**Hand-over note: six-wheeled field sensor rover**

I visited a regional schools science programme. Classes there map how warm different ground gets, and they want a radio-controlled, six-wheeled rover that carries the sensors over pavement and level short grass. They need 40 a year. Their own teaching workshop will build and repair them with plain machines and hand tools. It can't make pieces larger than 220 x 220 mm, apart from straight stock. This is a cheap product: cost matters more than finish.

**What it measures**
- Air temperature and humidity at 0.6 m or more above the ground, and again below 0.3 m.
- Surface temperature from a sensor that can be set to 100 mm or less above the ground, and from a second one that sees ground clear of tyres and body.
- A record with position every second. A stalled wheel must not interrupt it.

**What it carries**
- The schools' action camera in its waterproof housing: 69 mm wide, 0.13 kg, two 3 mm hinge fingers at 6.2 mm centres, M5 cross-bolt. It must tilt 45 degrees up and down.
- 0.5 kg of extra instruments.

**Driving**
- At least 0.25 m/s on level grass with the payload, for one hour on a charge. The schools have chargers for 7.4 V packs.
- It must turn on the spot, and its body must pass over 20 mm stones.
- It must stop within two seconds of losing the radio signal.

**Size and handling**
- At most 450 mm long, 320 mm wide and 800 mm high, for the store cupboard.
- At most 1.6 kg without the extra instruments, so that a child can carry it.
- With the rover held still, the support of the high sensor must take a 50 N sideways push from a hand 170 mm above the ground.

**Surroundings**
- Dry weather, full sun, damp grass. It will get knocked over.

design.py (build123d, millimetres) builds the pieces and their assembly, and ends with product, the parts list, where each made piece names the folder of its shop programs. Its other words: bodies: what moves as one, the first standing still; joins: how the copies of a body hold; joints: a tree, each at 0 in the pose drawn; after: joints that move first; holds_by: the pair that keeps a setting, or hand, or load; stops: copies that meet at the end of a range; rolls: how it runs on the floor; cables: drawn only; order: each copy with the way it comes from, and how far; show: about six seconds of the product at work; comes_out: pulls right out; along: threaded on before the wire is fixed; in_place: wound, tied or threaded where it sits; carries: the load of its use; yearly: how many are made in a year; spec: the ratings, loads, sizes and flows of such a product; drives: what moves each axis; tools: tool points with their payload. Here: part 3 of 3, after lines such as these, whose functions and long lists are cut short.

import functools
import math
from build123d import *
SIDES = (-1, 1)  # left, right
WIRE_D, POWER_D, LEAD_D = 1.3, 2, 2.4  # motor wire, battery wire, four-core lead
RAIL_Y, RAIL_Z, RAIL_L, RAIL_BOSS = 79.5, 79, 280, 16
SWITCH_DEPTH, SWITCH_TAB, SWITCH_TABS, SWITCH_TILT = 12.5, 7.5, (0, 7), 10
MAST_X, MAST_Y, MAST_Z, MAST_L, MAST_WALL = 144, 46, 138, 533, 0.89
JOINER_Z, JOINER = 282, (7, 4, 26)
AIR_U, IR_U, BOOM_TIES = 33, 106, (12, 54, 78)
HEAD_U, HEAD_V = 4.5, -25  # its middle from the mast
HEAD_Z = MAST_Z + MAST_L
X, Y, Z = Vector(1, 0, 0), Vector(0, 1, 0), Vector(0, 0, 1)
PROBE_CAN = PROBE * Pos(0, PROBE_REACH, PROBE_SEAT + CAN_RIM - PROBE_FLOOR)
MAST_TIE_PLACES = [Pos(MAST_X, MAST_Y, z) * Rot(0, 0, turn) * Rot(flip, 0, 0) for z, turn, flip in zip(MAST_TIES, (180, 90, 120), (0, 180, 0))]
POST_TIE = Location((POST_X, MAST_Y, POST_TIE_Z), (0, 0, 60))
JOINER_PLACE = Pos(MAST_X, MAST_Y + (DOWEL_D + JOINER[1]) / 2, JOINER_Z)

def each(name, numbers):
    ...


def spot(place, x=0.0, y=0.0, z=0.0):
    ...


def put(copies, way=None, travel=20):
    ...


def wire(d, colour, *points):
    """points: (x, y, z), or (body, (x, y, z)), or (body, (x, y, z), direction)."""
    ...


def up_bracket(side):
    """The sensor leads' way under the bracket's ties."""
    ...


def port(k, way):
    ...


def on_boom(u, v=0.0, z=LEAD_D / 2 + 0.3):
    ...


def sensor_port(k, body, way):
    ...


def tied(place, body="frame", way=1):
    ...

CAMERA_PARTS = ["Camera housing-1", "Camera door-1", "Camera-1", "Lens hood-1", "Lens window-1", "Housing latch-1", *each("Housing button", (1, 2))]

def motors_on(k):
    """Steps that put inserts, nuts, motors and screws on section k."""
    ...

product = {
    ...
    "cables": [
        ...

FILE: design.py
        wire(LEAD_D, "black", port(0, (0, 1, 0)), (115, 31.5, 120), (98, 33.2, 116), (83, 33.4, 107), (73, 38, 105), (74, 43.5, 111), *up_bracket(-1), (131, 37, 179), (148, 26, 185), (165, 22, 190), (173, 22, 202),
             (165, 22, 213), (153, 24, 218), on_boom(3.5, -14, -0.5), on_boom(5, -5.5, 2.2), on_boom(BOOM_TIES[0]), sensor_port(0, "boom", (1, 0, 0))),
        wire(LEAD_D, "black", sensor_port(1, "boom", (1, 0, 0)), on_boom(BOOM_TIES[1]), on_boom(sum(BOOM_TIES[1:]) / 2, z=2.5), on_boom(BOOM_TIES[2]), sensor_port(2, "boom", (1, 0, 0))),
        wire(LEAD_D, "#501c1c", port(1, (1, 0, 0)), (139.5, 15, 119), (135, 28, 116), (120, 34.5, 112), (98, 35, 106), (78, 34.5, 102), (66, 42, 103), (71, 48, 111), *up_bracket(1), (133, 47, 179.5), tied(MAST_TIE_PLACES[0]),
             (134, 53, 197), (135, 60, 209), (141, 64, 226), (MAST_X, 59, 245), (MAST_X, 54, 255), tied(MAST_TIE_PLACES[1]), ("frame", spot(JOINER_PLACE), (0, 0, 1))),
        wire(LEAD_D, "#501c1c", ("frame", spot(JOINER_PLACE, z=JOINER[2]), (0, 0, 1)), (143, 51, 400), (142, 50.6, 550), tied(MAST_TIE_PLACES[2]), (145, 58, 661), (148.5, 62, 671),
             ("frame", (MAST_X + HEAD_U, MAST_Y + 6, HEAD_Z + 5.5), (0, -1, 0)), sensor_port(3, "frame", (0, -1, 0))),
        wire(LEAD_D, "#a87820", port(2, (0, 0, 1)), (123, -0.5, 137), (130, 10, 147), (146, 24, 154), (164, 38, 154), (163, 49, 142), tied(POST_TIE, "probe", -1), ("probe", (157, 57, 114)),
             ("probe", spot(PROBE_CAN, z=7), (0, 0, -1)), ("probe", spot(PROBE_CAN), (0, 0, -1))),
    ],
    "order": [
        {"group": "drive board", "steps": [put("Drive board-1"), put([*each("Motor socket", range(1, 7)), "Radio socket-1", "Power socket-1"], -Z, 8)]},
        {"group": "camera mount", "steps": [put("Camera mount-1"), put(each("M3 insert", (1, 2)), -Z, 8), put("Camera nut-1", -Y, 8)]},
        {"group": "bracket", "steps": [put("Mast bracket-1"), put(each("M3 insert", (3, 4)), -Z, 8), put(each("M4 insert", (1, 2)), -Y, 8)]},
        {"group": "carrier", "steps": [put("Carrier board-1"), put(["Long header-1", "Short header-1", "Port socket-1", *each("Sensor socket", (6, 7))], Z, 8), put("Two-pin socket-1", -Z, 8)]},
        {"group": "lid", "steps": [put("Logger lid-1"), put(each("M3 insert", (5, 6)), -Z, 8), put("@carrier", Z), put(each("Short screw", range(1, 5)), Z), put("Two-pin plug-7", -Z)]},
        {"group": "front", "steps": [*motors_on(0), put("@camera mount", Z), put(each("Deck screw", (1, 2)), -Z)]},
        {"group": "rear", "steps": [*motors_on(2), put("Logger box-1", Z), put("Foam tape-4", Z), put("Logger cell-1", Z), put("@lid", Z), put(each("Box screw", (1, 2)), -Z, 30),
                                    put("@bracket", Z), put(each("Deck screw", (3, 4)), -Z), put(["Switch-1", "Switch rocker-1"], Z, 25), put(each("Flag terminal", (1, 2)), -Z, 10)]},
        {"group": "boom air board", "steps": [put("Air board-1"), put(each("Sensor socket", (1, 2)), Z, 8)]},
        {"group": "head air board", "steps": [put("Air board-2"), put(each("Sensor socket", (4, 5)), -Z, 8)]},
        {"group": "infrared board", "steps": [put("Infrared board-1"), put("Sensor socket-3", Z, 8), put("Infrared sensor-1", -Z, 8)]},
        {"group": "boom", "steps": [put("Boom-1"), put("M4 insert-3", -X, 8), put(["@boom air board", "@infrared board"], Z), put(each("Sensor plug", (4, 6)), -X, 6), put("Sensor plug-5", X, 6),
                                    put(each("Sensor roof", (1, 2)), Z), put(each("Long screw", (1, 2)), -Z), put("Sensor shade-1", -Z), put(each("Shade screw", (1, 2)), -Z)]},
        {"group": "head base", "steps": [put("Head base-1"), put("M4 insert-4", -X, 8)]},
        {"group": "head", "steps": [put("Head cover-1"), put("@head air board", -Z), put(each("Short screw", (5, 6)), -Z), put("Sensor plug-7", Y, 6),
                                    put("@head base", -Z), put(each("Long screw", (3, 4)), -Z)]},
        {"group": "probe sensor", "steps": [put("Infrared sensor-2"), put("Probe capacitor-1", Z, 5)]},
        {"group": "probe", "steps": [put("Probe holder-1"), put("@probe sensor", Z), {"put": ["Probe potting-1"], "in_place": "poured"}, put("Post-1", Z)]},
        *motors_on(1), put(each("M3 insert", range(7, 11)), -Z, 8), put("@drive board", -Z), put(each("Board screw", (1, 2)), -Z),
        put(each("Rail", (1, 2)), -X, RAIL_L), put(each("Rail thumb screw", (3, 4)), -Z),
        put("@front", -X, 80), put("@rear", X, 90), put(each("Rail thumb screw", (1, 2, 5, 6)), -Z),
        put(each("Two-pin plug", (1, 3, 5)), -Y, 6), put(each("Two-pin plug", (2, 4, 6)), Y, 6), put(["Radio plug-1", "Power plug-1"], X, 8),
        put("Drive cover-1", -Z), put(each("Cover screw", (1, 2)), -Z),
        put([*each("Foam tape", (1, 2, 3)), "Battery pad-1"], Z), put(["Receiver-1", "Battery socket-1", "Fuse holder-1", "Battery-1"], Z), put("Receiver plug-1", X, 10),
        *[step for s, numbers in zip(SIDES, ((1, 3, 5), (2, 4, 6))) for step in (
            put(each("Hub", numbers), Y * s), *[put([f"{part}-{n}" for part in ("Rim", "Tyre foam", "Tyre")], Y * s, 30) for n in numbers], put(each("Wheel screw", numbers), Y * s, 35))],
        put("Controller-1", Z), put(["GPS board-1", "GPS antenna-1"], Z), put("Sensor plug-1", Y, 6), put("Sensor plug-2", X, 6), put("Sensor plug-3", Z),
        put("@probe", -Z, 42), put("Thumb screw-2", -Y, 10), put("Mast-1", Z, 50), put("Thumb screw-1", -Y, 10),
        put("@boom", Z, MAST_L), put("Thumb screw-3", -X, 10), put("@head", Z), put("Thumb screw-4", -X, 10), put("Lead coupling-1", Y),
        {"put": [*each("Bracket tie", range(1, 5)), *each("Boom tie", (1, 2, 3)), *each("Loom tie", range(1, 5)), "Green tie-1", "Purple tie-1", "Pink tie-1", "Red tie-1"], "in_place": "tied"},
        put(CAMERA_PARTS, Z, 30), put("Camera knob-1", Y, 25), put("Battery plug-1", -X, 10),
    ],
    "show": [
        {"move": {"switch": 2 * SWITCH_TILT, "camera knob": 180, "boom screw": 180, "probe screw": 180}, "seconds": 0.5},
        {"move": {"camera tilt": -30, "boom height": 25, "probe height": 25}, "seconds": 1},
        {"move": {"camera tilt": 0, "boom height": 0, "probe height": 0}, "seconds": 0.8},
        {"move": {"camera knob": 0, "boom screw": 0, "probe screw": 0}, "seconds": 0.4},
        {"move": {"roll": 400}, "seconds": 2},
        {"move": {"roll": 0}, "seconds": 1.6},
    ],
}
